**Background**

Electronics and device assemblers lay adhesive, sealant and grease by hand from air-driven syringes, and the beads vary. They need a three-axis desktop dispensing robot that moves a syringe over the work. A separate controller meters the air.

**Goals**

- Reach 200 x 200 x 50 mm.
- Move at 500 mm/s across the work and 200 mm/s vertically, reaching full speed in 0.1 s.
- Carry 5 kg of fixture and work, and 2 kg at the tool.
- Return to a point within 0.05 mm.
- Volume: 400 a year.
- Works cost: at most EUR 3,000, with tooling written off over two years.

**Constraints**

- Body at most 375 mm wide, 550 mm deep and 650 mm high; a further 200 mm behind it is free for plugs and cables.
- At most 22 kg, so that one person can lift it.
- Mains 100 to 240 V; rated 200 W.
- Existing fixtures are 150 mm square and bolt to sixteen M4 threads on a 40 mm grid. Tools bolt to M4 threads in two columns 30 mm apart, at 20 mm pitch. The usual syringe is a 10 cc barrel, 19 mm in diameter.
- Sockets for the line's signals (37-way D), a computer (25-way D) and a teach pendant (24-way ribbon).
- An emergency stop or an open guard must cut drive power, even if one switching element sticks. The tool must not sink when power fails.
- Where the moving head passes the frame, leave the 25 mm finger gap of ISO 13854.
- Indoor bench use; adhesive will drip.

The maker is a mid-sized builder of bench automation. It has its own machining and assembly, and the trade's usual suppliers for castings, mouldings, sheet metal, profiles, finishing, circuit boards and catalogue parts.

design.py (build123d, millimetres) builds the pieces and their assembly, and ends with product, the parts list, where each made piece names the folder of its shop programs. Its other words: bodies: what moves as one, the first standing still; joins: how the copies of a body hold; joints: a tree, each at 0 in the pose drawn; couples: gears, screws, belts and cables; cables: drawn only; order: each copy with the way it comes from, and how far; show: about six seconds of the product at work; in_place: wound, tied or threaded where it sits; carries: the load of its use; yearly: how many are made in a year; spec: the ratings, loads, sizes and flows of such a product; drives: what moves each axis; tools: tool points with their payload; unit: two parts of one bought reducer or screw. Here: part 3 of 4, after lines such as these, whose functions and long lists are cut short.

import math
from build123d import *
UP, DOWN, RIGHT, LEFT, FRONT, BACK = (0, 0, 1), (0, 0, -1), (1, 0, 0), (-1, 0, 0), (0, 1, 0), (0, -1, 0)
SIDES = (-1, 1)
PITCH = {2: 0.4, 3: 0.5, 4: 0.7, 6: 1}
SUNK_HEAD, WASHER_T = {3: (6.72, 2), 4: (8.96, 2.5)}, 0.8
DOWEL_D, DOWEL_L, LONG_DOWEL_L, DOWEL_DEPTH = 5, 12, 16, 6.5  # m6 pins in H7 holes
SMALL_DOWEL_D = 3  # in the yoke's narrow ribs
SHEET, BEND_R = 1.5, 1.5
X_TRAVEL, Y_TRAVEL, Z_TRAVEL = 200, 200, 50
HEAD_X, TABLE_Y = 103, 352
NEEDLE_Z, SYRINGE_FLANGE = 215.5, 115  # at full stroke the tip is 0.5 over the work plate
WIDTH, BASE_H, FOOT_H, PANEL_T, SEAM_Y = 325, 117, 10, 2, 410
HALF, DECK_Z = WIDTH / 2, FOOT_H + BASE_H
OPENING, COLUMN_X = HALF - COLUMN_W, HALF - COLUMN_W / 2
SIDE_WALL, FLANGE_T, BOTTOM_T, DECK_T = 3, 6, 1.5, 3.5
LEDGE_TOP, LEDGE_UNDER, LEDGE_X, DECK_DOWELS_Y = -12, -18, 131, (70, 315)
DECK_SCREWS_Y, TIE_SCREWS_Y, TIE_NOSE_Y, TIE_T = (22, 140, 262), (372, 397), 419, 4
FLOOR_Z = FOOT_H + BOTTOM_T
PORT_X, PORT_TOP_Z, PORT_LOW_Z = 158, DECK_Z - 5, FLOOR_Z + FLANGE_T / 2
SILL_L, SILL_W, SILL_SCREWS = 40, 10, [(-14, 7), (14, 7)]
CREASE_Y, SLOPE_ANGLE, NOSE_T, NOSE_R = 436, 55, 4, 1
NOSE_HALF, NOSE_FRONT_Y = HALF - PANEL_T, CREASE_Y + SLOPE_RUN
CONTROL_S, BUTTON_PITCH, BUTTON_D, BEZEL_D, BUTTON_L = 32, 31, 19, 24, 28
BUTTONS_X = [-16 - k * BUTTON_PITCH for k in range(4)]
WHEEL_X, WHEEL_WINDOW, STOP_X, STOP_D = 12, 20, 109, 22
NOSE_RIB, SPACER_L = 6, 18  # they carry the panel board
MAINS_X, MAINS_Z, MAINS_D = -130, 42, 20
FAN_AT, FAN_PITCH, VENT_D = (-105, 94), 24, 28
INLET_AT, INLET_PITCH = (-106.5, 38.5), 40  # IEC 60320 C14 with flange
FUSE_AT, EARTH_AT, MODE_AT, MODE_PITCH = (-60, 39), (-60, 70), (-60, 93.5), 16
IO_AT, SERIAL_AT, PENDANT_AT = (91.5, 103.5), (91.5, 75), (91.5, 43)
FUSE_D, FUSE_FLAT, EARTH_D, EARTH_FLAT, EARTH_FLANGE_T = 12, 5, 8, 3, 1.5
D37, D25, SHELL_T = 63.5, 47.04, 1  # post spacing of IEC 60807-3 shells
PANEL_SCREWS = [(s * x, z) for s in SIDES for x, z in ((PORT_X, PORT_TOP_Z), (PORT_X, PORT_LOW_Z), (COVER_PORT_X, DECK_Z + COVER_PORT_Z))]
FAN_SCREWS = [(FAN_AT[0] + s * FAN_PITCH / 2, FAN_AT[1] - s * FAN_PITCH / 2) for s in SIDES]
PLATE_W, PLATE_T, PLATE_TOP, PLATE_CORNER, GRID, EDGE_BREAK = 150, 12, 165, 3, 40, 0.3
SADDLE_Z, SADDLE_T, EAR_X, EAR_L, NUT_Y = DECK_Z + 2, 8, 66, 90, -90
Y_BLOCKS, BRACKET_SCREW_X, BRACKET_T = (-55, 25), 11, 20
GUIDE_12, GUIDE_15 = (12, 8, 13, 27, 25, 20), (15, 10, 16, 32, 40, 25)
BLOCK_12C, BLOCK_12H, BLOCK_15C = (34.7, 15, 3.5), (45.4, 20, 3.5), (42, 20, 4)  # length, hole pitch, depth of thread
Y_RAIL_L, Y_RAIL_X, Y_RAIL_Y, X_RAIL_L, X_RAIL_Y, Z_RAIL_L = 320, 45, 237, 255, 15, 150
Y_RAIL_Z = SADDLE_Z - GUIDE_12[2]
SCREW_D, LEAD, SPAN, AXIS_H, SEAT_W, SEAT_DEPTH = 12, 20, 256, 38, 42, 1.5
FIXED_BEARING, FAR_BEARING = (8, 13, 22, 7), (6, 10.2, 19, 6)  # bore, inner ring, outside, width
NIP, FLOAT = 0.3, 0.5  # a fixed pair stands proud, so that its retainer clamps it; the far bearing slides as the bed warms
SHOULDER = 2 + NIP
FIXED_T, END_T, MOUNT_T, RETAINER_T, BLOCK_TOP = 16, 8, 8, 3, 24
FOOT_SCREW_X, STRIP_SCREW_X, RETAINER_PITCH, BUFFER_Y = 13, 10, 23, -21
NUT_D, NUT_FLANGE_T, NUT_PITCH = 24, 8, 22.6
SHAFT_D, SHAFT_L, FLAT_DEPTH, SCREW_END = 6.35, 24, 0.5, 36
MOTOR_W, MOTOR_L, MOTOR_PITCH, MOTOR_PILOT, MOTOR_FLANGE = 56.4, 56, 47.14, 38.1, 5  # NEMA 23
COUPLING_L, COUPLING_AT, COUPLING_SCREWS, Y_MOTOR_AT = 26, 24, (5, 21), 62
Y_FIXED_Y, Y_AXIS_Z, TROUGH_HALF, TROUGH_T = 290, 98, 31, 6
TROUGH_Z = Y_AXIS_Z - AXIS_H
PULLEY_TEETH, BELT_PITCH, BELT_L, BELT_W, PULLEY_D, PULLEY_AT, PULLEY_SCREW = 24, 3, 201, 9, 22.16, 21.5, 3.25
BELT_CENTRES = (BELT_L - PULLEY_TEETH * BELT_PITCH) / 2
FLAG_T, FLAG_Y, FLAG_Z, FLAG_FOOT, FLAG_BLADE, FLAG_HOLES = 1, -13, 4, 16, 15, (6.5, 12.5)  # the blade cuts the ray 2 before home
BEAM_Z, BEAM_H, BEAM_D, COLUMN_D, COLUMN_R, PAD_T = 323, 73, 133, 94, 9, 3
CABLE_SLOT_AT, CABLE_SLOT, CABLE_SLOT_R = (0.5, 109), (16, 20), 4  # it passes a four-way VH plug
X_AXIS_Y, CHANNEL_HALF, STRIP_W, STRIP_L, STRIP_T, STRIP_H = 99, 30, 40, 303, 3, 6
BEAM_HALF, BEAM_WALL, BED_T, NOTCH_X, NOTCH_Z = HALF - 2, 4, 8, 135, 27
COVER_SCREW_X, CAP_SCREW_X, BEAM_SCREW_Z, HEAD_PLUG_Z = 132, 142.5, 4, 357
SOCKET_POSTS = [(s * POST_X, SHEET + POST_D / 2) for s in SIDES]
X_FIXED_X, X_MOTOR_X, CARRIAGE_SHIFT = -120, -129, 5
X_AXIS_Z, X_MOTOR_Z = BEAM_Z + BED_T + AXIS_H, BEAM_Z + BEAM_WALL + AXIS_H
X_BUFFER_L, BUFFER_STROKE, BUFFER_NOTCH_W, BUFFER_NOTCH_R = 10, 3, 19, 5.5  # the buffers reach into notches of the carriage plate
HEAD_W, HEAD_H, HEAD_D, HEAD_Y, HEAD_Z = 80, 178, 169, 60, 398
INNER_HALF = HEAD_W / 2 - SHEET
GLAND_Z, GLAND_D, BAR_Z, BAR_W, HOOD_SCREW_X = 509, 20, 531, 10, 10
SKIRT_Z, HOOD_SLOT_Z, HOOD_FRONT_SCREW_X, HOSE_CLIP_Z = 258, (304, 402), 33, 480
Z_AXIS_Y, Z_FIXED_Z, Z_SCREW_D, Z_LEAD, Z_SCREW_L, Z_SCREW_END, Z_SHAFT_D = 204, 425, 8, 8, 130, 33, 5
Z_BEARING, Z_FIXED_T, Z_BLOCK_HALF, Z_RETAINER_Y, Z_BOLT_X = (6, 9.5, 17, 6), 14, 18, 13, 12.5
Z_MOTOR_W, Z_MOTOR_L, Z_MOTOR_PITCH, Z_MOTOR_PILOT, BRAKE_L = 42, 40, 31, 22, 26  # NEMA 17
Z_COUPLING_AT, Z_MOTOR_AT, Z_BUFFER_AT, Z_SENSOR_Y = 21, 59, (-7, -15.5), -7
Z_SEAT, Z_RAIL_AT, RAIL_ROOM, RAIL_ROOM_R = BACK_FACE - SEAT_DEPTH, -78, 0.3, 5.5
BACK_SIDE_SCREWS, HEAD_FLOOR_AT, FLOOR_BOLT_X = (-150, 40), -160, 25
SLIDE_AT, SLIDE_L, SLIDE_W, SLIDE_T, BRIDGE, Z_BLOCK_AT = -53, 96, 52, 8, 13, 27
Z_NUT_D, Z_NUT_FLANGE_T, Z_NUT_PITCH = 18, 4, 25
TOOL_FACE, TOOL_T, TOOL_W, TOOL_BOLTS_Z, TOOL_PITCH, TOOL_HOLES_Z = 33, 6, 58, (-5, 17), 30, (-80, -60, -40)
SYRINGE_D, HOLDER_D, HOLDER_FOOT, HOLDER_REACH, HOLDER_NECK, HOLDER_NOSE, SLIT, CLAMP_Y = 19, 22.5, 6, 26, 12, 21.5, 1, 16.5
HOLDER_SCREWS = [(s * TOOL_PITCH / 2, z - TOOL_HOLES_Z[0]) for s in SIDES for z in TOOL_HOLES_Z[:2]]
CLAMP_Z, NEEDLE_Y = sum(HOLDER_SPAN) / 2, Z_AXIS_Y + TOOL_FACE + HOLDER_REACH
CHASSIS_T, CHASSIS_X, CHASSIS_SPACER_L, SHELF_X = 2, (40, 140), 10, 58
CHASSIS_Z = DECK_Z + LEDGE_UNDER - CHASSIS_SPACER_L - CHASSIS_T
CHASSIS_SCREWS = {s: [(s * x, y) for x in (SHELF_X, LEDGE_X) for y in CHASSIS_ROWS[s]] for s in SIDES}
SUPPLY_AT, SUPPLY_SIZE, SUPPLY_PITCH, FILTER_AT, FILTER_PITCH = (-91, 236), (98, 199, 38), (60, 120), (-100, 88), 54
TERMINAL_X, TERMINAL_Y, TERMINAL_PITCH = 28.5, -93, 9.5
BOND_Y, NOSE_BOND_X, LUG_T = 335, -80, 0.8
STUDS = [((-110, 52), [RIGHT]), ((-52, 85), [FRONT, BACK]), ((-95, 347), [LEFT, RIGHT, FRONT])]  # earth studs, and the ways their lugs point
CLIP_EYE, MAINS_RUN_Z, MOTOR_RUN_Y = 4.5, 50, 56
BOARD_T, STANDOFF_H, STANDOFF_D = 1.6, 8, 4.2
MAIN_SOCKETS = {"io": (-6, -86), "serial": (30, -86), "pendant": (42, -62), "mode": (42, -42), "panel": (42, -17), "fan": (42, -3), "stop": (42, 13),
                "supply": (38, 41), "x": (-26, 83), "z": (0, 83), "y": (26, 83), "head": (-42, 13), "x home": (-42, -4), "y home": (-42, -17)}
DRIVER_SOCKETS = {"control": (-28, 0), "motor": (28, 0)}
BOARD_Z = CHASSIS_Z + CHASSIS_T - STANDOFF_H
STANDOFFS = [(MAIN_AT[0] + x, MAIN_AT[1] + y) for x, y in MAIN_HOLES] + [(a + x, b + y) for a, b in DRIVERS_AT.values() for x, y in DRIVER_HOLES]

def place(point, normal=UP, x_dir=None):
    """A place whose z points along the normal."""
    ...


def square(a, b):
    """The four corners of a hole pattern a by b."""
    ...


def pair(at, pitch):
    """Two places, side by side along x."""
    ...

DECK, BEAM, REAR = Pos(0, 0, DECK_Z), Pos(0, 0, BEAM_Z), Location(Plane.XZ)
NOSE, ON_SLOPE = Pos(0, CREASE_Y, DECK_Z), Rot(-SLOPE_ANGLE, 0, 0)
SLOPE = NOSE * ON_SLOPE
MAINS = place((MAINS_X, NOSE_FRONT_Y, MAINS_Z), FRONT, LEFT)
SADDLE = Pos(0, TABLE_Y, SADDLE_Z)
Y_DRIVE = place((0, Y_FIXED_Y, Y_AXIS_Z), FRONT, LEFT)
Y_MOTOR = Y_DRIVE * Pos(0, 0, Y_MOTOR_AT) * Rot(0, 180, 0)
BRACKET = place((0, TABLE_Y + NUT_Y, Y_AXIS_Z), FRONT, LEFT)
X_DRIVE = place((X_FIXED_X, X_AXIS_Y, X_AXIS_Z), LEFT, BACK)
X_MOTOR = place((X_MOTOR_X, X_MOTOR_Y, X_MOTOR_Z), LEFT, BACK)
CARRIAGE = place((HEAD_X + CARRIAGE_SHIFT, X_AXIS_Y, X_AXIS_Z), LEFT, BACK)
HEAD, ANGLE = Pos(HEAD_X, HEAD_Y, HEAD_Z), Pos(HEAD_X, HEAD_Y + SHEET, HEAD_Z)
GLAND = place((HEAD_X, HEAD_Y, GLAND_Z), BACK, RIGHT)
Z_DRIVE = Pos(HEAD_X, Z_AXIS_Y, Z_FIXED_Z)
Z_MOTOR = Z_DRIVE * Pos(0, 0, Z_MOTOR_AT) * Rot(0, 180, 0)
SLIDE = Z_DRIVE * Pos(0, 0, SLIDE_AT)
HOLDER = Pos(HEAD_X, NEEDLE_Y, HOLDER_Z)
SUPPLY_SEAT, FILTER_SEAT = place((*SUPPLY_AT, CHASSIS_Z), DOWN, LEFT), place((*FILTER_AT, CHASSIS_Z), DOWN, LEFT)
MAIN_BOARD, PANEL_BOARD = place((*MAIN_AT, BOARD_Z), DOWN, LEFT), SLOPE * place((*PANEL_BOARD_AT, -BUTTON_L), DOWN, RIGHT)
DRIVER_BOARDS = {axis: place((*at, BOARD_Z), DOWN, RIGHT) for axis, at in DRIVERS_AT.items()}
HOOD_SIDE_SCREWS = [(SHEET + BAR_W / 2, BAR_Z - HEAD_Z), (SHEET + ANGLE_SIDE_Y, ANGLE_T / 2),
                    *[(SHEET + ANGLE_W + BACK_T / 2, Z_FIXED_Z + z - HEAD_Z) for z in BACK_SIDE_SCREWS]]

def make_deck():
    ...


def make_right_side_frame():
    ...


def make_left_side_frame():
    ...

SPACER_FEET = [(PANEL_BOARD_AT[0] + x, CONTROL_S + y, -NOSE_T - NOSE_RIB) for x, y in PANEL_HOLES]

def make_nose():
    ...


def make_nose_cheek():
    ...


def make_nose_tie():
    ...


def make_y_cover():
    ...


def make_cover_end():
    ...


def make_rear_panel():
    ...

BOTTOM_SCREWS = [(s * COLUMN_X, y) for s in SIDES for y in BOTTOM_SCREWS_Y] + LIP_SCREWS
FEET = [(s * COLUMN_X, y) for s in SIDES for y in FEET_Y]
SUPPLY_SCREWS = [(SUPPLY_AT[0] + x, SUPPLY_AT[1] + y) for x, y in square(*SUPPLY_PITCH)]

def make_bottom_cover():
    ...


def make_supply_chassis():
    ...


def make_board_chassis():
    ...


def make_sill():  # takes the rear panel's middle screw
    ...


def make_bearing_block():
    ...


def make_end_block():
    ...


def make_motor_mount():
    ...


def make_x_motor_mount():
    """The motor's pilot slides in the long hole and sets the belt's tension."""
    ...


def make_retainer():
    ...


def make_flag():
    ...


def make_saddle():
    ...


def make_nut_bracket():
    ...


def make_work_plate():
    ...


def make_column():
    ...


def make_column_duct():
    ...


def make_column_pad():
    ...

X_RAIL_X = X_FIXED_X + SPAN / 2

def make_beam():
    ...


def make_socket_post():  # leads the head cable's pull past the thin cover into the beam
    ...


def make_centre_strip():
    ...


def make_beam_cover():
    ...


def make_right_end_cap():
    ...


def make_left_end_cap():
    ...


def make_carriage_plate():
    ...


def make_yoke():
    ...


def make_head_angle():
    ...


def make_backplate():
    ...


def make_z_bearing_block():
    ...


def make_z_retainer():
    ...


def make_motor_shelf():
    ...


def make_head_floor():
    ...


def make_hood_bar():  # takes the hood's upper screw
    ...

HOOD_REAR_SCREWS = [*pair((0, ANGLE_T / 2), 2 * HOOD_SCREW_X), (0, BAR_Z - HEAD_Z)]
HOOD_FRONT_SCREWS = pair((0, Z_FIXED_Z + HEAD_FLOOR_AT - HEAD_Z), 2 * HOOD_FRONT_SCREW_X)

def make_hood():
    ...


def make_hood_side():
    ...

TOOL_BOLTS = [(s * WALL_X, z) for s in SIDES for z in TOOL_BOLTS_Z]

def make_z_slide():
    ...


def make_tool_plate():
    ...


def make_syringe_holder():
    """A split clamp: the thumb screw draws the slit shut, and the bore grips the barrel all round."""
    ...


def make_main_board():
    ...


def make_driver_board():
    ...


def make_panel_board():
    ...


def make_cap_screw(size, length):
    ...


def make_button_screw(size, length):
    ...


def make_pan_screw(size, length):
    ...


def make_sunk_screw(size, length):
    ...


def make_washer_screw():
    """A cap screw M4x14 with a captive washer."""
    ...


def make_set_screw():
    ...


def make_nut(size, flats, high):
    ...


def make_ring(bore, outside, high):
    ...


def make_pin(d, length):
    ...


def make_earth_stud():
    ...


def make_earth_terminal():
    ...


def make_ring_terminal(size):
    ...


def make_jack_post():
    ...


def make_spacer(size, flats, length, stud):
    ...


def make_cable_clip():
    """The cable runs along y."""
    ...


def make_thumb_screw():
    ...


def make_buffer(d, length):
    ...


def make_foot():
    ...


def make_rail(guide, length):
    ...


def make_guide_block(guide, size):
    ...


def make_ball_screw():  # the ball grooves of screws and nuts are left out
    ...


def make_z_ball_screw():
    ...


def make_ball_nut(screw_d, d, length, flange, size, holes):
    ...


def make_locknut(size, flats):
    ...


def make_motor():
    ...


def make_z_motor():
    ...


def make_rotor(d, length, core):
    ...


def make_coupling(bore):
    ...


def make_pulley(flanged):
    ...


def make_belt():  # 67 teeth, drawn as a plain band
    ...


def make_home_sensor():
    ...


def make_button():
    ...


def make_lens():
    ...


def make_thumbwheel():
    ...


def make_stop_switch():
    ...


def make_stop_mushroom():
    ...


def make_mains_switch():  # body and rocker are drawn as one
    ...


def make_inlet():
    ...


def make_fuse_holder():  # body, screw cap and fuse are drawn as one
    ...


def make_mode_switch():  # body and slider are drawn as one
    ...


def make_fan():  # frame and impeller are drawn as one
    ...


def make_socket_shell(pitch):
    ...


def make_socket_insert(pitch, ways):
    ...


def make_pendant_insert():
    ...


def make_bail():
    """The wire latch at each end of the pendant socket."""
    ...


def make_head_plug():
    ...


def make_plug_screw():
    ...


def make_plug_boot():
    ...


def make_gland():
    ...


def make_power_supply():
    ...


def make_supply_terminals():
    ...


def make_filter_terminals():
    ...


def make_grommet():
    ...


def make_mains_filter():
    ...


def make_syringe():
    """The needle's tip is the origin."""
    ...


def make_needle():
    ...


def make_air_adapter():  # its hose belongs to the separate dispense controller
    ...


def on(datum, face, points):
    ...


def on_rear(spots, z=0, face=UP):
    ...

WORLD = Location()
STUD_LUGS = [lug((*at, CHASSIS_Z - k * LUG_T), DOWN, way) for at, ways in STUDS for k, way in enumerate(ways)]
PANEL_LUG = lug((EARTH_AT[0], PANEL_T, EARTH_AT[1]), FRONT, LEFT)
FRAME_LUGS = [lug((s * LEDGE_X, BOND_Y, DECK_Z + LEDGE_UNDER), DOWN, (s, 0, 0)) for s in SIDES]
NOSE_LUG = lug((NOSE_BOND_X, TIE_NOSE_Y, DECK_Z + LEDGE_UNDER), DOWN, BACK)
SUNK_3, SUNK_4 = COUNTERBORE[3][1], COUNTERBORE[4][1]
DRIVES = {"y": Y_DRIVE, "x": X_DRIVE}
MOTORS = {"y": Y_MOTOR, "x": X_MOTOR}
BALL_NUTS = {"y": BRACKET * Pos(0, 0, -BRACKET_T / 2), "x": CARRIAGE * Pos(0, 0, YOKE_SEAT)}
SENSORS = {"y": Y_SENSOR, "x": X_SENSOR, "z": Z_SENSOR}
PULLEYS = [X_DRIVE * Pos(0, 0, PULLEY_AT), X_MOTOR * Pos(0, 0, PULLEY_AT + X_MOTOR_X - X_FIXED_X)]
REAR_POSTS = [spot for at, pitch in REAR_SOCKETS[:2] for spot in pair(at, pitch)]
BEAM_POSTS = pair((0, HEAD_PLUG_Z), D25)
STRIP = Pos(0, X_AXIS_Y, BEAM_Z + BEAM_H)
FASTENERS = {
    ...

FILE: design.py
    "tool plate": ("Cap screw M4x25", on(SLIDE, FRONT, [(x, TOOL_FACE - SUNK_4, z) for x, z in TOOL_BOLTS])),
    "holder": ("Cap screw M4x12", on(HOLDER, FRONT, [(x, HOLDER_FOOT - HOLDER_REACH, z) for x, z in HOLDER_SCREWS])),
    "syringe": ("Thumb screw", on(HOLDER, RIGHT, [(HOLDER_NECK / 2, CLAMP_Y, CLAMP_Z)])),
    "hose clip": ("Cable clip", [place((HEAD_X, HEAD_Y + HEAD_D, HOSE_CLIP_Z), FRONT, LEFT)]),
    "hood behind": ("Button screw M3x6", on(HEAD, BACK, [(x, 0, z) for x, z in HOOD_REAR_SCREWS])),
    "hood in front": ("Button screw M3x6", on(HEAD, FRONT, [(x, HEAD_D, z) for x, z in HOOD_FRONT_SCREWS])),
    **{f"hood side {s}": ("Button screw M3x6", on(HEAD, (s, 0, 0), [(s * HEAD_W / 2, y, z) for y, z in HOOD_SIDE_SCREWS])) for s in SIDES},
    "rear panel": ("Black screw M3x8", on_rear(PANEL_SCREWS)),
    "panel to sill": ("Black screw M3x8", on_rear([(0, PORT_LOW_Z)])),
    "fan": ("Pan screw M3x16", on_rear(FAN_SCREWS)),
    "fan nuts": ("Nut M3", on_rear(FAN_SCREWS, -PANEL_T - 10, DOWN)),
    "inlet": ("Pan screw M3x8", on_rear(pair(INLET_AT, INLET_PITCH), 3)),
    "pendant": ("Pan screw M3x8", on_rear(pair(PENDANT_AT, D25), SHELL_T)),
    "rear posts": ("Jack post", on_rear(REAR_POSTS, SHELL_T)),
    "rear nuts": ("Nut M3", on_rear(REAR_POSTS + pair(PENDANT_AT, D25) + pair(INLET_AT, INLET_PITCH), -PANEL_T, DOWN)),
    "beam posts": ("Jack post", on_rear(BEAM_POSTS, SHELL_T)),
    "head plug": ("Plug screw", on_rear(BEAM_POSTS, 8)),
    "mode switch": ("Pan screw M2x4", on_rear(pair(MODE_AT, MODE_PITCH))),
    "earth screw": ("Pan screw M4x8", on_rear([EARTH_AT], EARTH_FLANGE_T + 1)),  # the user's; the panel's own bond has the nut
    "earth nut": ("Nut M8", on_rear([EARTH_AT], -PANEL_T - LUG_T, DOWN)),
    "stud lugs": ("Ring terminal", STUD_LUGS),
    "panel lug": ("Large ring terminal", [PANEL_LUG]),
    "frame lugs": ("Ring terminal", FRAME_LUGS),
    "nose lug": ("Ring terminal", [NOSE_LUG]),
    "stud nuts": ("Nut M4", on(WORLD, DOWN, [(*at, CHASSIS_Z - len(ways) * LUG_T) for at, ways in STUDS])),
    "frame bonds": ("Cap screw M4x12", [at * Pos(0, 0, LUG_T) for at in FRAME_LUGS]),
    "nose bond": ("Cap screw M4x6", [NOSE_LUG * Pos(0, 0, LUG_T)]),
    "spacers": ("Spacer", [SLOPE * place(at, DOWN, RIGHT) for at in SPACER_FEET]),
    "panel board": ("Button screw M3x6", on(SLOPE * Pos(0, 0, -SPACER_L - BOARD_T), DOWN, SPACER_FEET)),
    "mains clips": ("Cable clip", [place((SIDE_WALL - HALF, y, MAINS_RUN_Z), RIGHT, UP) for y in (150, 250, 350)]),
    "beam clips": ("Cable clip", [place((x, MOTOR_RUN_Y, BEAM_Z + BEAM_WALL), UP, FRONT) for x in (0, 80)]),
    "trough clips": ("Cable clip", [place((0, y, TROUGH_Z - TROUGH_T), DOWN, RIGHT) for y in (230, 320)]),
    "chassis spacers": ("Chassis spacer", on(DECK, DOWN, [(x, y, LEDGE_UNDER) for s in SIDES for x, y in CHASSIS_SCREWS[s]])),
    **{f"chassis {s}": ("Button screw M4x8", on(WORLD, DOWN, [(x, y, CHASSIS_Z) for x, y in CHASSIS_SCREWS[s]])) for s in SIDES},
    "sill": ("Button screw M3x6", on(WORLD, DOWN, [(x, y, FOOT_H) for x, y in SILL_SCREWS])),
    "supply": ("Button screw M3x6", on(WORLD, UP, [(x, y, CHASSIS_Z + CHASSIS_T) for x, y in SUPPLY_SCREWS])),  # 4 deep in the case's blind threads of 6
    "filter": ("Button screw M3x8", on(WORLD, UP, [(x, y, CHASSIS_Z + CHASSIS_T) for x, y in pair(FILTER_AT, FILTER_PITCH)])),
    "filter nuts": ("Nut M3", on(WORLD, DOWN, [(x, y, CHASSIS_Z - 1) for x, y in pair(FILTER_AT, FILTER_PITCH)])),
    "boards": ("Button screw M3x6", on(WORLD, DOWN, [(x, y, BOARD_Z - BOARD_T) for x, y in STANDOFFS])),
    "bottom cover": ("Button screw M4x8", on(WORLD, DOWN, [(x, y, FOOT_H) for x, y in BOTTOM_SCREWS])),
    "feet": ("Cap screw M4x12", on(WORLD, DOWN, [(x, y, FOOT_H / 2) for x, y in FEET])),
}


def fitted(piece, shape):
    """Every copy of a fastener, in the order of the sets."""
    return [at * shape for name, places in FASTENERS.values() if name == piece for at in places]


def members(*sets):
    """The names of the copies in these sets."""
    counts, names = {}, []
    for key, (piece, places) in FASTENERS.items():
        first = counts.get(piece, 0)
        counts[piece] = first + len(places)
        if key in sets:
            names += [f"{piece}-{k + 1}" for k in range(first, counts[piece])]
    return names


if __name__ == "__main__":
    column, duct, pad, tie, cheek, foot = make_column(), make_column_duct(), make_column_pad(), make_nose_tie(), make_nose_cheek(), make_foot()
    bearing_block, end_block, retainer = make_bearing_block(), make_end_block(), make_retainer()
    y_rail, x_rail = make_rail(GUIDE_12, Y_RAIL_L), make_rail(GUIDE_12, X_RAIL_L)
    y_block, x_block, z_block = make_guide_block(GUIDE_12, BLOCK_12C), make_guide_block(GUIDE_12, BLOCK_12H), make_guide_block(GUIDE_15, BLOCK_15C)
    ball_screw, ball_nut = make_ball_screw(), make_ball_nut(SCREW_D, NUT_D, 32, (40, 30, NUT_FLANGE_T), 4, square(NUT_PITCH, NUT_PITCH))
    z_ball_nut = make_ball_nut(Z_SCREW_D, Z_NUT_D, 24, (31, 20, Z_NUT_FLANGE_T), 3, pair((0, 0), Z_NUT_PITCH))
    (fixed_inner, fixed_outer), (far_inner, far_outer), (z_inner, z_outer) = [
        (make_ring(bore, inner, wide), make_ring(inner + 0.6, outside, wide)) for bore, inner, outside, wide in (FIXED_BEARING, FAR_BEARING, Z_BEARING)]
    fixed_bearings = [at * Pos(0, 0, SHOULDER + k * FIXED_BEARING[3]) for at in DRIVES.values() for k in range(2)]
    far_bearings = [at * Pos(0, 0, -SPAN - FAR_BEARING[3]) for at in DRIVES.values()]
    z_bearings = [Z_DRIVE * Pos(0, 0, SHOULDER + k * Z_BEARING[3]) for k in range(2)]
    buffers = [place((0, BUFFER_Y, 0), DOWN), place((0, BUFFER_Y, -SPAN))]
    z_buffers = [place((*Z_BUFFER_AT, 0), DOWN), place((*Z_BUFFER_AT, HEAD_FLOOR_AT + MOUNT_T / 2))]
    long_buffer, x_buffer, short_buffer, locknut = make_buffer(10, 16), make_buffer(8, X_BUFFER_L), make_buffer(8, 3), make_locknut(8, 12)
    motor, rotor, sensor, flag = make_motor(), make_rotor(SHAFT_D, MOTOR_L, 30), make_home_sensor(), make_flag()
    belt_lean = math.degrees(math.asin((X_MOTOR_Z - X_AXIS_Z) / BELT_CENTRES))
    buttons = [SLOPE * Pos(x, CONTROL_S) for x in BUTTONS_X]
    button, lens, button_nut, nut_20 = make_button(), make_lens(), make_nut(BUTTON_D, 22, 3), make_nut(GLAND_D, 24, 5)
    behind_nose = place((0, 0, -NOSE_T), DOWN)
    sockets_25 = [REAR * Pos(*SERIAL_AT), REAR * Pos(0, HEAD_PLUG_Z)]
    shell_25, insert_25, bail, socket_post, stud = make_socket_shell(D25), make_socket_insert(D25, 25), make_bail(), make_socket_post(), make_earth_stud()
    hood_side, driver_board, standoff = make_hood_side(), make_driver_board(), make_ring(3, STANDOFF_D, STANDOFF_H)
    needle_tip, along = Pos(HEAD_X, NEEDLE_Y, NEEDLE_Z), Rot(0, 0, 90)

    assembly = Compound(children=[
        DECK * make_deck(),  # Deck
        DECK * Pos(COLUMN_X, 0) * make_right_side_frame(),  # Right side frame
        DECK * Pos(-COLUMN_X, 0) * make_left_side_frame(),  # Left side frame
        NOSE * make_nose(),  # Nose
        *[NOSE * Location(Plane.YZ.offset(x)) * cheek for x in (-HALF, NOSE_HALF)],  # Nose cheek
        *[DECK * Pos(s * LEDGE_X, SEAM_Y, LEDGE_UNDER - TIE_T) * tie for s in SIDES],  # Nose tie
        DECK * make_y_cover(),  # Y cover
        NOSE * make_cover_end(),  # Cover end
        REAR * Pos(0, 0, -PANEL_T) * make_rear_panel(),  # Rear panel
        Pos(0, 0, FOOT_H) * make_bottom_cover(),  # Bottom cover
        Pos(0, 0, FLOOR_Z) * make_sill(),  # Sill
        Pos(0, 0, CHASSIS_Z) * make_supply_chassis(),  # Supply chassis

        Pos(0, 0, CHASSIS_Z) * make_board_chassis(),  # Board chassis
        *[Pos(x, y) * foot for x, y in FEET],  # Foot
        *[DECK * Pos(s * COLUMN_X, 0) * pad for s in SIDES],  # Column pad
        *[DECK * Pos(s * COLUMN_X, 0, PAD_T) * column for s in SIDES],  # Column
        *[DECK * Pos(s * COLUMN_X, 0, PAD_T) * duct for s in SIDES],  # Column duct
        BEAM * make_beam(),  # Beam
        *[BEAM * Pos(x, y, BED_T) * Rot(0, 0, turn) * socket_post for (x, y), turn in zip(SOCKET_POSTS, (180, 0))],  # Socket post
        STRIP * make_centre_strip(),  # Centre strip
        BEAM * make_beam_cover(),  # Beam cover
        BEAM * make_right_end_cap(),  # Right end cap
        BEAM * make_left_end_cap(),  # Left end cap

        *[at * bearing_block for at in DRIVES.values()],  # Bearing block
        *[at * Pos(0, 0, -SPAN - END_T) * end_block for at in DRIVES.values()],  # End block
        *[at * Pos(0, 0, FIXED_T + NIP) * retainer for at in DRIVES.values()],  # Retainer
        *[at * Pos(0, 0, FIXED_T + NIP) * locknut for at in DRIVES.values()],  # Locknut
        *[at * ball_screw for at in DRIVES.values()],  # Ball screw
        *[at * ball_nut for at in BALL_NUTS.values()],  # Ball nut
        *[at * fixed_inner for at in fixed_bearings],  # Fixed bearing inner ring
        *[at * fixed_outer for at in fixed_bearings],  # Fixed bearing outer ring
        *[at * far_inner for at in far_bearings],  # Far bearing inner ring
        *[at * far_outer for at in far_bearings],  # Far bearing outer ring
        Y_MOTOR * make_motor_mount(),  # Motor mount
        X_MOTOR * make_x_motor_mount(),  # X motor mount
        *[at * motor for at in MOTORS.values()],  # Motor
        *[at * rotor for at in MOTORS.values()],  # Rotor
        *[at * sensor for at in SENSORS.values()],  # Home sensor
        *[at * Pos(0, FLAG_Y) * flag for at in SENSORS.values()],  # Flag
        *[Y_DRIVE * at * long_buffer for at in buffers],  # Long buffer
        *[X_DRIVE * at * x_buffer for at in buffers],  # X buffer
        *[Z_DRIVE * at * short_buffer for at in z_buffers],  # Buffer

        Y_DRIVE * Pos(0, 0, COUPLING_AT) * make_coupling(SHAFT_D),  # Y coupling
        *[Pos(s * Y_RAIL_X, Y_RAIL_Y, Y_RAIL_Z) * along * y_rail for s in SIDES],  # Y rail
        *[Pos(s * Y_RAIL_X, TABLE_Y + y, Y_RAIL_Z) * along * y_block for s in SIDES for y in Y_BLOCKS],  # Y guide block
        SADDLE * make_saddle(),  # Saddle
        BRACKET * make_nut_bracket(),  # Nut bracket
        Pos(0, TABLE_Y, PLATE_TOP) * make_work_plate(),  # Work plate

        PULLEYS[0] * make_pulley(False),  # Screw pulley
        PULLEYS[1] * make_pulley(True),  # Motor pulley
        PULLEYS[0] * Pos(0, 0, 7.8) * Rot(0, 0, belt_lean) * make_belt(),  # Belt
        *[BEAM * Pos(X_RAIL_X, X_AXIS_Y + s * X_RAIL_Y, BED_T) * x_rail for s in SIDES],  # X rail
        *[BEAM * Pos(HEAD_X + CARRIAGE_SHIFT, X_AXIS_Y + s * X_RAIL_Y, BED_T) * x_block for s in SIDES],  # X guide block
        CARRIAGE * make_carriage_plate(),  # Carriage plate
        CARRIAGE * make_yoke(),  # Yoke

        ANGLE * make_head_angle(),  # Head angle
        Z_DRIVE * make_backplate(),  # Backplate
        Z_DRIVE * make_z_bearing_block(),  # Z bearing block
        Z_DRIVE * Pos(0, 0, Z_FIXED_T + NIP) * make_z_retainer(),  # Z retainer
        Z_DRIVE * Pos(0, 0, Z_FIXED_T + NIP) * make_locknut(6, 10),  # Z locknut
        *[at * z_inner for at in z_bearings],  # Z bearing inner ring
        *[at * z_outer for at in z_bearings],  # Z bearing outer ring
        Z_DRIVE * make_z_ball_screw(),  # Z ball screw
        SLIDE * Pos(0, 0, -BRIDGE) * z_ball_nut,  # Z ball nut
        Z_DRIVE * Pos(0, 0, Z_COUPLING_AT) * make_coupling(Z_SHAFT_D),  # Z coupling
        Z_DRIVE * Pos(0, 0, Z_MOTOR_AT - MOUNT_T) * make_motor_shelf(),  # Motor shelf
        Z_MOTOR * make_z_motor(),  # Z motor
        Z_MOTOR * make_rotor(Z_SHAFT_D, Z_MOTOR_L, 22),  # Z rotor
        Z_DRIVE * place((0, Z_SEAT, Z_RAIL_AT), FRONT, UP) * make_rail(GUIDE_15, Z_RAIL_L),  # Z rail
        *[SLIDE * place((0, Z_SEAT, s * Z_BLOCK_AT), FRONT, UP) * z_block for s in SIDES],  # Z guide block
        Z_DRIVE * Pos(0, 0, HEAD_FLOOR_AT) * make_head_floor(),  # Head floor
        HEAD * make_hood(),  # Hood
        *[HEAD * Location(Plane.YZ.offset(x)) * hood_side for x in (-HEAD_W / 2, INNER_HALF)],  # Hood side
        Pos(HEAD_X, HEAD_Y + SHEET + BAR_W / 2, BAR_Z) * make_hood_bar(),  # Hood bar
        GLAND * make_gland(),  # Gland
        GLAND * place((0, 0, -SHEET), DOWN) * nut_20,  # Nut M20
        SLIDE * make_z_slide(),  # Z slide
        SLIDE * make_tool_plate(),  # Tool plate
        HOLDER * make_syringe_holder(),  # Syringe holder
        needle_tip * make_syringe(),  # Syringe
        needle_tip * make_needle(),  # Needle
        needle_tip * make_air_adapter(),  # Air adapter

        *[at * button for at in buttons],  # Button
        *[at * behind_nose * button_nut for at in buttons],  # Button nut
        buttons[0] * lens,  # Shot lens
        buttons[1] * lens,  # Reset lens
        buttons[2] * lens,  # Stop lens
        buttons[3] * lens,  # Start lens
        SLOPE * Pos(WHEEL_X, CONTROL_S) * make_thumbwheel(),  # Thumbwheel
        PANEL_BOARD * make_panel_board(),  # Panel board
        SLOPE * Pos(STOP_X, CONTROL_S) * make_stop_switch(),  # Emergency stop
        SLOPE * Pos(STOP_X, CONTROL_S) * make_stop_mushroom(),  # Stop mushroom
        SLOPE * Pos(STOP_X, CONTROL_S) * behind_nose * make_nut(STOP_D, 27, 4),  # Nut M22
        MAINS * make_mains_switch(),  # Mains switch
        MAINS * behind_nose * nut_20,  # Nut M20

        REAR * Pos(*INLET_AT) * make_inlet(),  # Mains inlet
        REAR * Pos(*FUSE_AT) * make_fuse_holder(),  # Fuse holder
        REAR * place((*FUSE_AT, -PANEL_T), DOWN) * make_nut(FUSE_D, 15, 3),  # Nut M12
        REAR * Pos(*EARTH_AT) * make_earth_terminal(),  # Earth terminal
        REAR * Pos(*EARTH_AT, EARTH_FLANGE_T) * make_ring(4.3, 12, 1),  # Earth washer
        REAR * Pos(*MODE_AT, -PANEL_T) * make_mode_switch(),  # Mode switch
        REAR * Pos(*FAN_AT, -PANEL_T) * make_fan(),  # Fan
        REAR * Pos(*IO_AT) * make_socket_shell(D37),  # D37 socket shell
        REAR * Pos(*IO_AT) * make_socket_insert(D37, 37),  # D37 socket insert
        *[at * shell_25 for at in sockets_25],  # D25 socket shell
        *[at * insert_25 for at in sockets_25],  # D25 socket insert
        REAR * Pos(*PENDANT_AT) * shell_25,  # Pendant socket shell
        REAR * Pos(*PENDANT_AT) * make_pendant_insert(),  # Pendant socket insert
        *[REAR * Pos(*PENDANT_AT) * Pos(s * (D25 / 2 + 2), 0, SHELL_T + 0.1) * Rot(0, s * 13, 0) * bail for s in SIDES],  # Pendant socket bail
        sockets_25[1] * make_head_plug(),  # Head plug
        sockets_25[1] * Pos(0, 0, 46) * make_plug_boot(),  # Plug boot

        SUPPLY_SEAT * make_power_supply(),  # Power supply
        SUPPLY_SEAT * make_supply_terminals(),  # Supply terminals
        FILTER_SEAT * make_mains_filter(),  # Mains filter
        FILTER_SEAT * make_filter_terminals(),  # Filter terminals
        DECK * Pos(COLUMN_X, 0, PAD_T) * Pos(*CABLE_SLOT_AT) * make_grommet(),  # Grommet
        *[place((*at, CHASSIS_Z + CHASSIS_T), DOWN) * stud for at, _ in STUDS],  # Earth stud
        *[place((x, y, CHASSIS_Z + CHASSIS_T), DOWN) * standoff for x, y in STANDOFFS],  # Standoff
        MAIN_BOARD * make_main_board(),  # Main board
        *[at * driver_board for at in DRIVER_BOARDS.values()],  # Driver board

        *fitted("Cap screw M3x8", make_cap_screw(3, 8)),  # Cap screw M3x8
        *fitted("Cap screw M3x10", make_cap_screw(3, 10)),  # Cap screw M3x10
        *fitted("Cap screw M3x12", make_cap_screw(3, 12)),  # Cap screw M3x12
        *fitted("Cap screw M4x6", make_cap_screw(4, 6)),  # Cap screw M4x6
        *fitted("Cap screw M4x12", make_cap_screw(4, 12)),  # Cap screw M4x12
        *fitted("Cap screw M4x16", make_cap_screw(4, 16)),  # Cap screw M4x16
        *fitted("Cap screw M4x20", make_cap_screw(4, 20)),  # Cap screw M4x20
        *fitted("Cap screw M4x25", make_cap_screw(4, 25)),  # Cap screw M4x25
        *fitted("Cap screw M4x40", make_cap_screw(4, 40)),  # Cap screw M4x40
        *fitted("Cap screw M6x16", make_cap_screw(6, 16)),  # Cap screw M6x16
        *fitted("Cap screw M6x20", make_cap_screw(6, 20)),  # Cap screw M6x20
        *fitted("Button screw M3x6", make_button_screw(3, 6)),  # Button screw M3x6
        *fitted("Button screw M3x8", make_button_screw(3, 8)),  # Button screw M3x8
        *fitted("Button screw M4x8", make_button_screw(4, 8)),  # Button screw M4x8
        *fitted("Black screw M3x6", make_button_screw(3, 6)),  # Black screw M3x6
        *fitted("Black screw M3x8", make_button_screw(3, 8)),  # Black screw M3x8
        *fitted("Pan screw M2x4", make_pan_screw(2, 4)),  # Pan screw M2x4
        *fitted("Pan screw M3x8", make_pan_screw(3, 8)),  # Pan screw M3x8
        *fitted("Pan screw M3x16", make_pan_screw(3, 16)),  # Pan screw M3x16
        *fitted("Pan screw M4x8", make_pan_screw(4, 8)),  # Pan screw M4x8
        *fitted("Countersunk screw M3x8", make_sunk_screw(3, 8)),  # Countersunk screw M3x8
        *fitted("Countersunk screw M4x12", make_sunk_screw(4, 12)),  # Countersunk screw M4x12
        *fitted("Washer screw", make_washer_screw()),  # Washer screw
        *fitted("Set screw", make_set_screw()),  # Set screw
        *fitted("Thumb screw", make_thumb_screw()),  # Thumb screw
        *fitted("Plug screw", make_plug_screw()),  # Plug screw
        *fitted("Jack post", make_jack_post()),  # Jack post
        *fitted("Nut M3", make_nut(3, 5.5, 2.4)),  # Nut M3
        *fitted("Nut M4", make_nut(4, 7, 3.2)),  # Nut M4
        *fitted("Nut M8", make_nut(EARTH_D, 13, 4)),  # Nut M8
        *fitted("Dowel", make_pin(DOWEL_D, DOWEL_L)),  # Dowel
        *fitted("Long dowel", make_pin(DOWEL_D, LONG_DOWEL_L)),  # Long dowel
        *fitted("Small dowel", make_pin(SMALL_DOWEL_D, DOWEL_L)),  # Small dowel
        *fitted("Spacer", make_spacer(3, 5.5, SPACER_L, 6)),  # Spacer
        *fitted("Chassis spacer", make_spacer(4, 7, CHASSIS_SPACER_L, 5)),  # Chassis spacer
        *fitted("Ring terminal", make_ring_terminal(4)),  # Ring terminal
        *fitted("Large ring terminal", make_ring_terminal(EARTH_D)),  # Large ring terminal
        *fitted("Cable clip", make_cable_clip()),  # Cable clip
    ])


# The product

EXTRUDED, PLATE, FOLDED = "aluminium 6063-T6", "aluminium 6061-T6", "aluminium 5052-H32"
STAINLESS = "stainless steel 304"
SILVER, BLUE, BLACK = "anodised aluminium", "#2f6cab anodised aluminium", "#26262a anodised aluminium"
BALL_SCREW, Z_BALL_SCREW = "ball screw 12 x 20, 300 long, machined ends", "ball screw 8 x 8, 163 long, machined end"
MOTOR = "stepper motor NEMA 23, 2.8 A on 45 V, 0.9 N m, flange tapped M4"
Z_MOTOR_NAME = "stepper motor NEMA 17, 1.5 A on 45 V, 0.35 N m, with power-off brake 0.3 N m, 24 V 3.5 W"
BUTTON, STOP = "lit push button 19 mm with four-core lead, 5 V, LED 10 mA", "emergency stop switch 22 mm, latching, two normally closed contacts, 24 V 3 A"
SUPPLY, FILTER = "enclosed power supply, 100 to 240 V in, 48 V 200 W out, at least 85% efficient at 100 V", "mains filter 250 V 3 A"
SYRINGE = "dispensing syringe 10 cc with needle and air adapter"
PATCH = "with thread lock patch"


def made(material, finish, *names):
    return {name: {"folder": name.lower().replace(" ", "_"), "material": material, "finish": finish} for name in names}


def bought(name, material, finish, grams, *threads):
    return {"bought": name, "material": material, "finish": finish, "grams": grams, **({"threads": list(threads)} if threads else {})}


def male(d, pitch, z0, z1):
    return {"male": True, "d": d, "pitch": pitch, "from": [0, 0, z0], "to": [0, 0, z1]}


def female(d, pitch, z0, z1, spots=((0, 0),)):
    return [{"male": False, "d": d, "pitch": pitch, "from": [x, y, z0], "to": [x, y, z1]} for x, y in spots]


def cross_threads(outside, bore, spots):
    return [{"male": False, "d": 3, "pitch": PITCH[3], "from": [0, outside / 2, z], "to": [0, bore / 2, z]} for z in spots]


def linear_guide(axis, name, guide, size, rail_grams, block_grams):
    threads = female(3, PITCH[3], guide[2], guide[2] - size[2], square(size[1], guide[5]))
    return {f"{axis} rail": bought(name, "steel", "steel", rail_grams), f"{axis} guide block": bought(name, "steel", "steel", block_grams, *threads)}


def copies(piece, *numbers):
    return [f"{piece}-{k}" for k in numbers]


def one(*pieces):
    return [f"{piece}-1" for piece in pieces]


def put(names, way, travel):
    return {"put": [names] if isinstance(names, str) else names, "from": list(way), "travel": travel}


def fasten(name, travel=45):
    """Screws, nuts and pins go in along their own axis."""
    return put(members(name), Plane(FASTENERS[name][1][0]).z_dir, travel)


def group(name, *steps):
    return {"group": name, "steps": list(steps)}


def rings(bearing, k):
    return [f"{bearing} inner ring-{k}", f"{bearing} outer ring-{k}"]


def screw_unit(axis, k, carrier, buffer):
    """A ball screw of X or Y with its nut carrier, bearings and supports."""
    out = Plane(DRIVES[axis]).z_dir
    return [put([f"Ball screw-{k}", f"Ball nut-{k}"], UP, 50), put(carrier, out, 320), fasten(f"{axis} nut", 25),
            group(f"{axis} bearing block", put(f"Bearing block-{k}", UP, 50), put(f"{buffer}-1", -out, 20)), put(f"@{axis} bearing block", out, 70),
            put(rings("Fixed bearing", 2 * k - 1), out, 45), put(rings("Fixed bearing", 2 * k), out, 45), put(f"Locknut-{k}", out, 30),
            put(f"Retainer-{k}", out, 30), fasten(f"{axis} retainer"), put(rings("Far bearing", k), -out, 20),
            group(f"{axis} end block", put(f"End block-{k}", UP, 50), put(f"{buffer}-2", out, 20)), put(f"@{axis} end block", -out, 40)]


def column_unit(s, k):
    return [fasten(f"foot dowels {s}"), put(f"Column pad-{k}", UP, 40), put(f"Column-{k}", UP, 40)]


def cable(d, colour, *corners, body="frame"):
    """A cable that runs straight from corner to corner, and round each with a radius of 3.2 diameters."""
    points = [Vector(c) for c in corners]
    ways = [(b - a).normalized() for a, b in zip(points, points[1:])]
    through = [(points[0], ways[0])]
    for corner, before, after in zip(points[1:], ways, ways[1:]):
        reach = 3.2 * d * math.tan(math.radians(before.get_angle(after) / 2))
        through += [(corner - before * reach, before), (corner + after * reach, after)]
    through.append((points[-1], ways[-1]))
    return {"d": d, "finish": f"{colour} rubber", "through": [[body, list(p), list(way)] for p, way in through]}


def spot(datum, *point):
    return tuple((datum * Pos(*point)).position)


def shifted(across, *corners):
    return [(x + across, y, z) for x, y, z in corners]


def hanging(datum, point, lane):
    """Down from a socket or terminal to the height of a lane."""
    x, y, z = spot(datum, *point)
    return [(x, y, z), (x, y, lane)]


def from_main(socket, lane):
    return hanging(MAIN_BOARD, (*MAIN_SOCKETS[socket], PLUG_H), lane)


def from_driver(axis, socket, lane):
    return hanging(DRIVER_BOARDS[axis], (*DRIVER_SOCKETS[socket], PLUG_H), lane)


def from_supply(terminal, lane):
    """Live, neutral, earth, two of 0 V and two of +45 V."""
    return hanging(SUPPLY_SEAT, (TERMINAL_X - TERMINAL_PITCH * terminal, TERMINAL_Y, 16), lane)


def from_filter(i, j, lane):
    return hanging(FILTER_SEAT, (-8 * i, 15 * j, 35), lane)


def from_inlet(x, y, length):
    """Seen from outside with the earth pin up, the live pin is the left one."""
    return [spot(REAR * Pos(*INLET_AT), x, y, -22 - run) for run in (0, length)]


def from_lug(at, size=4):
    return [spot(at, 0, size + 10, 2.5), spot(at, 0, size + 22.5, 2.5)]


def from_panel_board(socket, depth):
    return [spot(PANEL_BOARD, *socket, z) for z in (PLUG_H, depth)]


def to_rocker(i, j):
    """The four mains wires run in the clips of the left side frame: the fed ones next to the wall, the live ones on top."""
    return [*[(SIDE_WALL - HALF + CLIP_EYE + 1.4 * i, y, MAINS_RUN_Z + 1.4 * j) for y in (120, 380)],
            *[(MAINS_X + 4 * i, y, MAINS_Z + 4 * j) for y in (420, NOSE_FRONT_Y - 22)]]


def up_duct(x, y, lane, top):
    return [(x, y, lane), (x, y, top)]


PLUG_H, POWER_X, SIGNAL_X = BOARD_T + 1, COLUMN_X + 4.3, COLUMN_X - 2.2  # motor leads and screened signal leads take opposite sides of the duct
SLOPE_OUT, MIDDLE_Y = Plane(SLOPE).z_dir, NEEDLE_Y - TABLE_Y

product = {
    "name": "Desktop dispensing robot, three axes, 200 x 200 x 50",
    "yearly": 400,
    "pieces": {
        **made(EXTRUDED, SILVER, "Deck", "Right side frame", "Left side frame", "Nose", "Y cover", "Cover end", "Column", "Column duct", "Beam", "Centre strip"),
        **made(PLATE, SILVER, "Sill", "Bearing block", "End block", "Motor mount", "X motor mount", "Saddle", "Nut bracket", "Carriage plate", "Yoke", "Head angle", "Backplate",
               "Socket post", "Z bearing block", "Motor shelf", "Head floor", "Hood bar", "Z slide", "Tool plate", "Syringe holder"),
        **made(PLATE, BLACK, "Work plate"),
        **made(FOLDED, SILVER, "Nose cheek", "Nose tie", "Rear panel", "Column pad", "Beam cover", "Right end cap", "Left end cap"),
        **made(FOLDED, BLUE, "Hood", "Hood side"),
        **made(STAINLESS, "stainless steel", "Retainer", "Z retainer", "Flag"),
        **made(FOLDED, "aluminium", "Bottom cover", "Supply chassis", "Board chassis"),
        **made("FR4", "green", "Main board", "Driver board", "Panel board"),
        **linear_guide("Y", "linear guide MGN12, 320 long, with two MGN12C blocks", GUIDE_12, BLOCK_12C, 208, 34),
        **linear_guide("X", "linear guide MGN12, 255 long, with one MGN12H block", GUIDE_12, BLOCK_12H, 166, 54),
        **linear_guide("Z", "linear guide MGN15, 150 long, with two MGN15C blocks", GUIDE_15, BLOCK_15C, 159, 59),
        "Ball screw": bought(BALL_SCREW, "steel", "steel", 235, male(8, 1, PULLEY_AT, FIXED_T - 1.5)),
        "Ball nut": bought(BALL_SCREW, "steel", "steel", 130),
        "Z ball screw": bought(Z_BALL_SCREW, "steel", "steel", 56, male(6, 0.75, Z_COUPLING_AT - 1, Z_FIXED_T - 1.5)),
        "Z ball nut": bought(Z_BALL_SCREW, "steel", "steel", 50),
        "Locknut": bought("bearing locknut M8 x 1", "steel", "blackened steel", 3, *female(8, 1, 5, 0)),
        "Z locknut": bought("bearing locknut M6 x 0.75", "steel", "blackened steel", 2, *female(6, 0.75, 5, 0)),
        "Fixed bearing inner ring": bought("angular contact ball bearing 708, 8 x 22 x 7", "steel", "steel", 4),
        "Fixed bearing outer ring": bought("angular contact ball bearing 708, 8 x 22 x 7", "steel", "steel", 8),
        "Z bearing inner ring": bought("angular contact ball bearing 706, 6 x 17 x 6", "steel", "steel", 2),
        "Z bearing outer ring": bought("angular contact ball bearing 706, 6 x 17 x 6", "steel", "steel", 4),
        "Far bearing inner ring": {"bought": "BEARING 626"},
        "Far bearing outer ring": {"bought": "BEARING 626"},
        "Motor": bought(MOTOR, "steel", "black paint", 520, *female(4, PITCH[4], 0, -MOTOR_FLANGE, square(MOTOR_PITCH, MOTOR_PITCH))),
        "Rotor": bought(MOTOR, "steel", "steel", 160),
        "Z motor": bought(Z_MOTOR_NAME, "steel", "black paint", 370, *female(3, PITCH[3], 0, -5, square(Z_MOTOR_PITCH, Z_MOTOR_PITCH))),
        "Z rotor": bought(Z_MOTOR_NAME, "steel", "steel", 70),
        "Y coupling": bought("flexible slit coupling 20 x 26, bores 6.35", "aluminium", "aluminium", 18, *cross_threads(20, SHAFT_D, COUPLING_SCREWS)),
        "Z coupling": bought("flexible slit coupling 20 x 26, bores 5", "aluminium", "aluminium", 19, *cross_threads(20, Z_SHAFT_D, COUPLING_SCREWS)),
        "Screw pulley": bought("timing pulley HTD 3M, 24 teeth, bore 6.35, no flanges", "aluminium", "aluminium", 14, *cross_threads(18, SHAFT_D, [PULLEY_SCREW])),
        "Motor pulley": bought("timing pulley HTD 3M, 24 teeth, bore 6.35, two flanges", "aluminium", "aluminium", 15, *cross_threads(18, SHAFT_D, [PULLEY_SCREW])),
        "Belt": bought("timing belt HTD 201-3M-9", "rubber", "black rubber", 5),
        "Buffer": bought("urethane buffer 8 x 3 on an M4 stud", "polyurethane", "#c88a2a plastic", 1, male(4, PITCH[4], 0, -6)),
        "Long buffer": bought("urethane buffer 10 x 16, 95 Shore A, on an M4 stud", "polyurethane", "#c88a2a plastic", 3, male(4, PITCH[4], 0, -6)),
        "X buffer": bought("urethane buffer 8 x 10, 92 Shore A, on an M4 stud", "polyurethane", "#c88a2a plastic", 1.5, male(4, PITCH[4], 0, -6)),
        "Foot": bought("rubber foot 22 x 10 with steel washer", "rubber", "black rubber", 5),
        "Home sensor": bought("slotted optical sensor, 5 mm gap, 5 V 30 mA", "PBT", "black plastic", 3),
        "Button": bought(BUTTON, "brass", "chrome", 18, male(BUTTON_D, 1, 0, -12)),
        "Shot lens": bought(BUTTON, "PC", "#c86a14 plastic", 1),
        "Reset lens": bought(BUTTON, "PC", "#ffb000 plastic", 1),
        "Stop lens": bought(BUTTON, "PC", "#f0164a plastic", 1),
        "Start lens": bought(BUTTON, "PC", "#1c9a22 plastic", 1),
        "Button nut": bought("panel nut M19 x 1", "brass", "chrome", 3, *female(BUTTON_D, 1, 3, 0)),
        "Thumbwheel": bought("two-digit BCD thumbwheel switch, 5 V, board mounted", "POM", "black plastic", 10),
        "Emergency stop": bought(STOP, "PA6", "black plastic", 28, male(STOP_D, 1, 0, -14)),
        "Stop mushroom": bought(STOP, "PA6", "#b3161c plastic", 8),
        "Nut M22": bought("panel nut M22 x 1", "brass", "chrome", 7, *female(STOP_D, 1, 4, 0)),
        "Mains switch": bought("round rocker switch, two poles, 250 V 6 A, M20", "PA6", "black plastic", 8, male(MAINS_D, 1.5, 0, -16)),
        "Gland": bought("cable gland M20", "PA6", "black plastic", 10, male(GLAND_D, 1.5, 0, -9)),
        "Nut M20": bought("locknut M20 x 1.5", "PA6", "black plastic", 1, *female(GLAND_D, 1.5, 5, 0)),
        "Mains inlet": bought("mains inlet IEC 60320 C14, flanged, 250 V 10 A", "PA6", "black plastic", 10),
        "Fuse holder": bought("panel fuse holder with fuse 5 x 20, 250 V T3.15 A", "PA6", "black plastic", 7, male(FUSE_D, 1, 0, -12)),
        "Nut M12": bought("panel nut M12 x 1", "brass", "chrome", 2, *female(FUSE_D, 1, 3, 0)),
        "Earth terminal": bought("panel earthing terminal, body M8 x 1 with a flat, tapped M4", "brass", "chrome", 4, male(EARTH_D, 1, 0, -9),
                                 *female(4, PITCH[4], EARTH_FLANGE_T, EARTH_FLANGE_T - 8.5)),
        "Earth washer": bought("washer ISO 7093 M4", "steel", "chrome", 1),
        "Ring terminal": bought("crimp earth lug M4, serrated", "copper", "tin", 1),
        "Large ring terminal": bought("crimp earth lug M8, serrated", "copper", "tin", 1.5),
        "Earth stud": {"bought": "STUD M4x12"},
        "Mode switch": bought("slide switch 30 V 0.3 A", "PA6", "black plastic", 2, *female(2, PITCH[2], 0, -2, pair((0, 0), MODE_PITCH))),
        "Fan": bought("fan 30 x 30 x 10, 24 V 1.5 W", "PBT", "black plastic", 8),
        "D37 socket shell": bought("D-sub socket, 37 ways", "steel", "brass", 8),
        "D37 socket insert": bought("D-sub socket, 37 ways", "PBT", "#efe3bd plastic", 8),
        "D25 socket shell": bought("D-sub socket, 25 ways, 5 A a contact", "steel", "brass", 6),
        "D25 socket insert": bought("D-sub socket, 25 ways, 5 A a contact", "PBT", "#efe3bd plastic", 6),
        "Pendant socket shell": bought("ribbon contact socket, 24 ways", "steel", "brass", 6),
        "Pendant socket insert": bought("ribbon contact socket, 24 ways", "PBT", "#4a429a plastic", 6),
        "Pendant socket bail": bought("ribbon contact socket, 24 ways", "steel", "steel", 0.2),
        "Head plug": bought("D-sub plug, 25 ways, with metallised hood and boot", "ABS", "#e6e2d6 plastic", 32),
        "Plug boot": bought("D-sub plug, 25 ways, with metallised hood and boot", "PVC", "#3a3a3c plastic", 2),
        "Plug screw": bought("D-sub thumb screw M2.6", "steel", "blackened steel", 3, male(2.6, 0.45, 0, -5.5)),
        "Jack post": bought("D-sub jack post M3 to M2.6", "brass", "brass", 1, male(3, PITCH[3], 0, -7), *female(2.6, 0.45, 5, 0.5)),
        "Power supply": bought(SUPPLY, "aluminium", "aluminium", 600, *female(3, PITCH[3], 0, 6, square(*SUPPLY_PITCH))),
        "Mains filter": bought(FILTER, "steel", "tin", 60),
        "Supply terminals": bought(SUPPLY, "PBT", "black plastic", 20),
        "Filter terminals": bought(FILTER, "PBT", "black plastic", 6),
        "Grommet": bought("rectangular cable grommet 20 x 16", "rubber", "black rubber", 1),
        "Cable clip": bought("self-adhesive cable clip 14 x 14, for 6 mm", "PA6", "white plastic", 0.6),
        "Washer screw": bought("cap screw M4x14 with captive washer, ISO 10644", "steel", "stainless steel", 2.4, male(4, PITCH[4], 0, WASHER_T - 14)),
        "Chassis spacer": bought("hexagon spacer M4 x 10, male and female", "brass", "brass", 3.5, male(4, PITCH[4], 0, -5),
                                 *female(4, PITCH[4], CHASSIS_SPACER_L, CHASSIS_SPACER_L - 7)),
        "Spacer": bought("hexagon spacer M3 x 18, male and female", "brass", "brass", 4, male(3, PITCH[3], 0, -6), *female(3, PITCH[3], SPACER_L, SPACER_L - 7)),
        "Standoff": {"bought": "STANDOFF M3x8"},
        "Syringe": bought(SYRINGE, "PP", "#f0dcc0 plastic", 16),
        "Needle": bought(SYRINGE, "PP", "#2aa876 plastic", 0.5),
        "Air adapter": bought(SYRINGE, "POM", "white plastic", 6),
        "Thumb screw": bought("knurled thumb screw DIN 464 M4x12", "steel", "stainless steel", 8, male(4, PITCH[4], 0, -12)),
        **{f"Cap screw {size}": {"bought": f"ISO4762 {size}", "finish": "stainless steel"}
           for size in ("M3x8", "M3x10", "M3x12", "M4x6", "M4x16", "M4x20", "M4x25", "M4x40", "M6x20")},
        **{f"Cap screw {size}": {"bought": f"ISO4762 {size} {PATCH}", "finish": "stainless steel"} for size in ("M4x12", "M6x16")},
        **{f"Button screw {size}": {"bought": f"ISO7380 {size} {PATCH}", "finish": "stainless steel"} for size in ("M3x6", "M3x8", "M4x8")},
        **{f"Black screw {size}": {"bought": f"ISO7380 {size} {PATCH}", "finish": "blackened steel"} for size in ("M3x6", "M3x8")},
        **{f"Pan screw {size}": {"bought": f"ISO7045 {size}"} for size in ("M2x4", "M3x8", "M3x16", "M4x8")},
        **{f"Countersunk screw {size}": {"bought": f"ISO10642 {size}", "finish": "stainless steel"} for size in ("M3x8", "M4x12")},
        "Set screw": {"bought": "ISO4026 M3x6"},
        "Nut M3": {"bought": "ISO4032 M3"},
        "Nut M4": {"bought": "ISO4032 M4"},
        "Nut M8": {"bought": "ISO4035 M8x1"},
        "Dowel": {"bought": "ISO2338 5x12"},
        "Long dowel": {"bought": "ISO2338 5x16"},
        "Small dowel": {"bought": "ISO2338 3x12"},
    },
    "bodies": {
        "frame": one("Deck"),
        "table": [*one("Saddle", "Work plate", "Nut bracket", "Ball nut", "Flag"), *copies("Y guide block", 1, 2, 3, 4),
                  *members("y nut", "y flag", "saddle", "nut bracket", "work plate")],
        "y screw": [*one("Ball screw", "Locknut", "Far bearing inner ring", "Y coupling", "Rotor"), *copies("Fixed bearing inner ring", 1, 2), *members("y coupling")],
        "x screw": ["Ball screw-2", "Locknut-2", "Far bearing inner ring-2", "Screw pulley-1", *copies("Fixed bearing inner ring", 3, 4), *members("screw pulley")],
        "x rotor": ["Rotor-2", "Motor pulley-1", *members("motor pulley")],
        "head": [*one("Carriage plate", "Yoke", "Head angle", "Backplate", "Z bearing block", "Z retainer", "Motor shelf", "Z motor", "Z rail", "Head floor", "Hood",
                      "Hood bar", "Gland", "Nut M20"), "Ball nut-2", "Flag-2", "Home sensor-3", *copies("X guide block", 1, 2), *copies("Hood side", 1, 2),
                 *copies("Z bearing outer ring", 1, 2), *copies("Buffer", 1, 2),
                 *members("x nut", "x flag", "carriage", "yoke", "yoke dowels", "angle dowels", "backplate dowels", "angle", "backplate", "z rail", "z block", "z shelf",
                          "z floor", "z retainer", "z motor", "z sensor", "hood behind", "hood in front", "hood side -1", "hood side 1", "hose clip")],
        "z screw": [*one("Z ball screw", "Z locknut", "Z coupling", "Z rotor"), *copies("Z bearing inner ring", 1, 2), *members("z coupling")],
        "tool": [*one("Z slide", "Z ball nut", "Tool plate", "Syringe holder", "Syringe", "Needle", "Air adapter"), "Flag-3", *copies("Z guide block", 1, 2),
                 *members("z nut", "z flag", "slide", "tool plate", "holder", "syringe")],
    },
    "joins": [
        *[[f"Standoff-{k + 1}", "Board chassis-1", "press"] for k in range(len(STANDOFFS))],  # self-clinching, as are the studs
        *[[stud, "Supply chassis-1", "press"] for stud in copies("Earth stud", 1, 2, 3)],
        *[[clip, host, "glue"] for clips, host in (("mains clips", "Left side frame-1"), ("beam clips", "Beam-1"), ("trough clips", "Deck-1"), ("hose clip", "Hood-1"))
          for clip in members(clips)],
        *[[pin, host, "press"] for pins, host in (("deck dowels", "Deck-1"), ("foot dowels -1", "Left side frame-1"), ("foot dowels 1", "Right side frame-1"),
                                                  ("top dowels", "Beam-1")) for pin in members(pins)],
        *[[f"Far bearing inner ring-{k}", f"Ball screw-{k}", "press"] for k in (1, 2)],
        ["Grommet-1", "Right side frame-1", "press"],
        ["Syringe-1", "Syringe holder-1", "clamp"],
        ["Thumbwheel-1", "Panel board-1", "solder"],  # its pins are not drawn
    ],
    # The ranges are the controller's; a buffer stands 2 beyond each end. At home the carriers meet metal after 5 or 6, and the sensors lie 6.85 away.
    # The needle calls for the guard of the work station, whose switch goes into the stop loops at the I/O socket.
    "joints": [
        {"name": "y", "type": "slide", "on": "frame", "moves": "table", "at": [0, TABLE_Y, SADDLE_Z], "axis": FRONT, "range": [-Y_TRAVEL, 0]},
        {"name": "x", "type": "slide", "on": "frame", "moves": "head", "at": CARRIAGE.position, "axis": RIGHT, "range": [-X_TRAVEL, 0]},
        {"name": "z", "type": "slide", "on": "head", "moves": "tool", "at": SLIDE.position, "axis": UP, "range": [-Z_TRAVEL, 0]},
        {"name": "y screw", "type": "hinge", "on": "frame", "moves": "y screw", "at": Y_DRIVE.position, "axis": FRONT},
        {"name": "x screw", "type": "hinge", "on": "frame", "moves": "x screw", "at": X_DRIVE.position, "axis": RIGHT},
        {"name": "x rotor", "type": "hinge", "on": "frame", "moves": "x rotor", "at": X_MOTOR.position, "axis": RIGHT},
        {"name": "z screw", "type": "hinge", "on": "head", "moves": "z screw", "at": Z_DRIVE.position, "axis": UP},
    ],
    "couples": [
        {"follows": "y screw", "drive": "y", "ratio": -360 / LEAD, "between": ["Ball screw-1", "Ball nut-1"], "unit": True},
        {"follows": "x screw", "drive": "x", "ratio": -360 / LEAD, "between": ["Ball screw-2", "Ball nut-2"], "unit": True},
        {"follows": "x rotor", "drive": "x screw", "between": ["Motor pulley-1", "Screw pulley-1"], "belt": "Belt-1"},
        {"follows": "z screw", "drive": "z", "ratio": -360 / Z_LEAD, "between": ["Z ball screw-1", "Z ball nut-1"], "unit": True},
    ],

    # Thrust = 2 pi x torque x 0.9 / lead: 0.225 and 0.675 N m on X and Y, whose drivers are limited to 2.1 A, 0.1 and 0.35 N m on Z; the peaks hold at low speed.
    # Speeds at 1500 rpm: 80 kHz of steps from a timer for each axis, and 36 V (Z: 26 V) of back EMF on the 45 V rail.
    "drives": [
        {"joint": "y", "by": ["Motor-1", "Rotor-1"], "rated": 63, "peak": 190, "speed": 500},
        {"joint": "x", "by": ["Motor-2", "Rotor-2"], "rated": 63, "peak": 190, "speed": 500},
        {"joint": "z", "by": ["Z motor-1", "Z rotor-1"], "rated": 70, "peak": 245, "speed": 200, "brake": True},
    ],
    "tools": [{"on": "Tool plate-1", "at": [HEAD_X, NEEDLE_Y, NEEDLE_Z], "payload_kg": 2}, {"on": "Work plate-1", "at": [0, TABLE_Y, PLATE_TOP], "payload_kg": 5}],
    "carries": [{"on": ["Work plate-1"], "newtons": 50}, {"on": ["Tool plate-1"], "newtons": 20}],
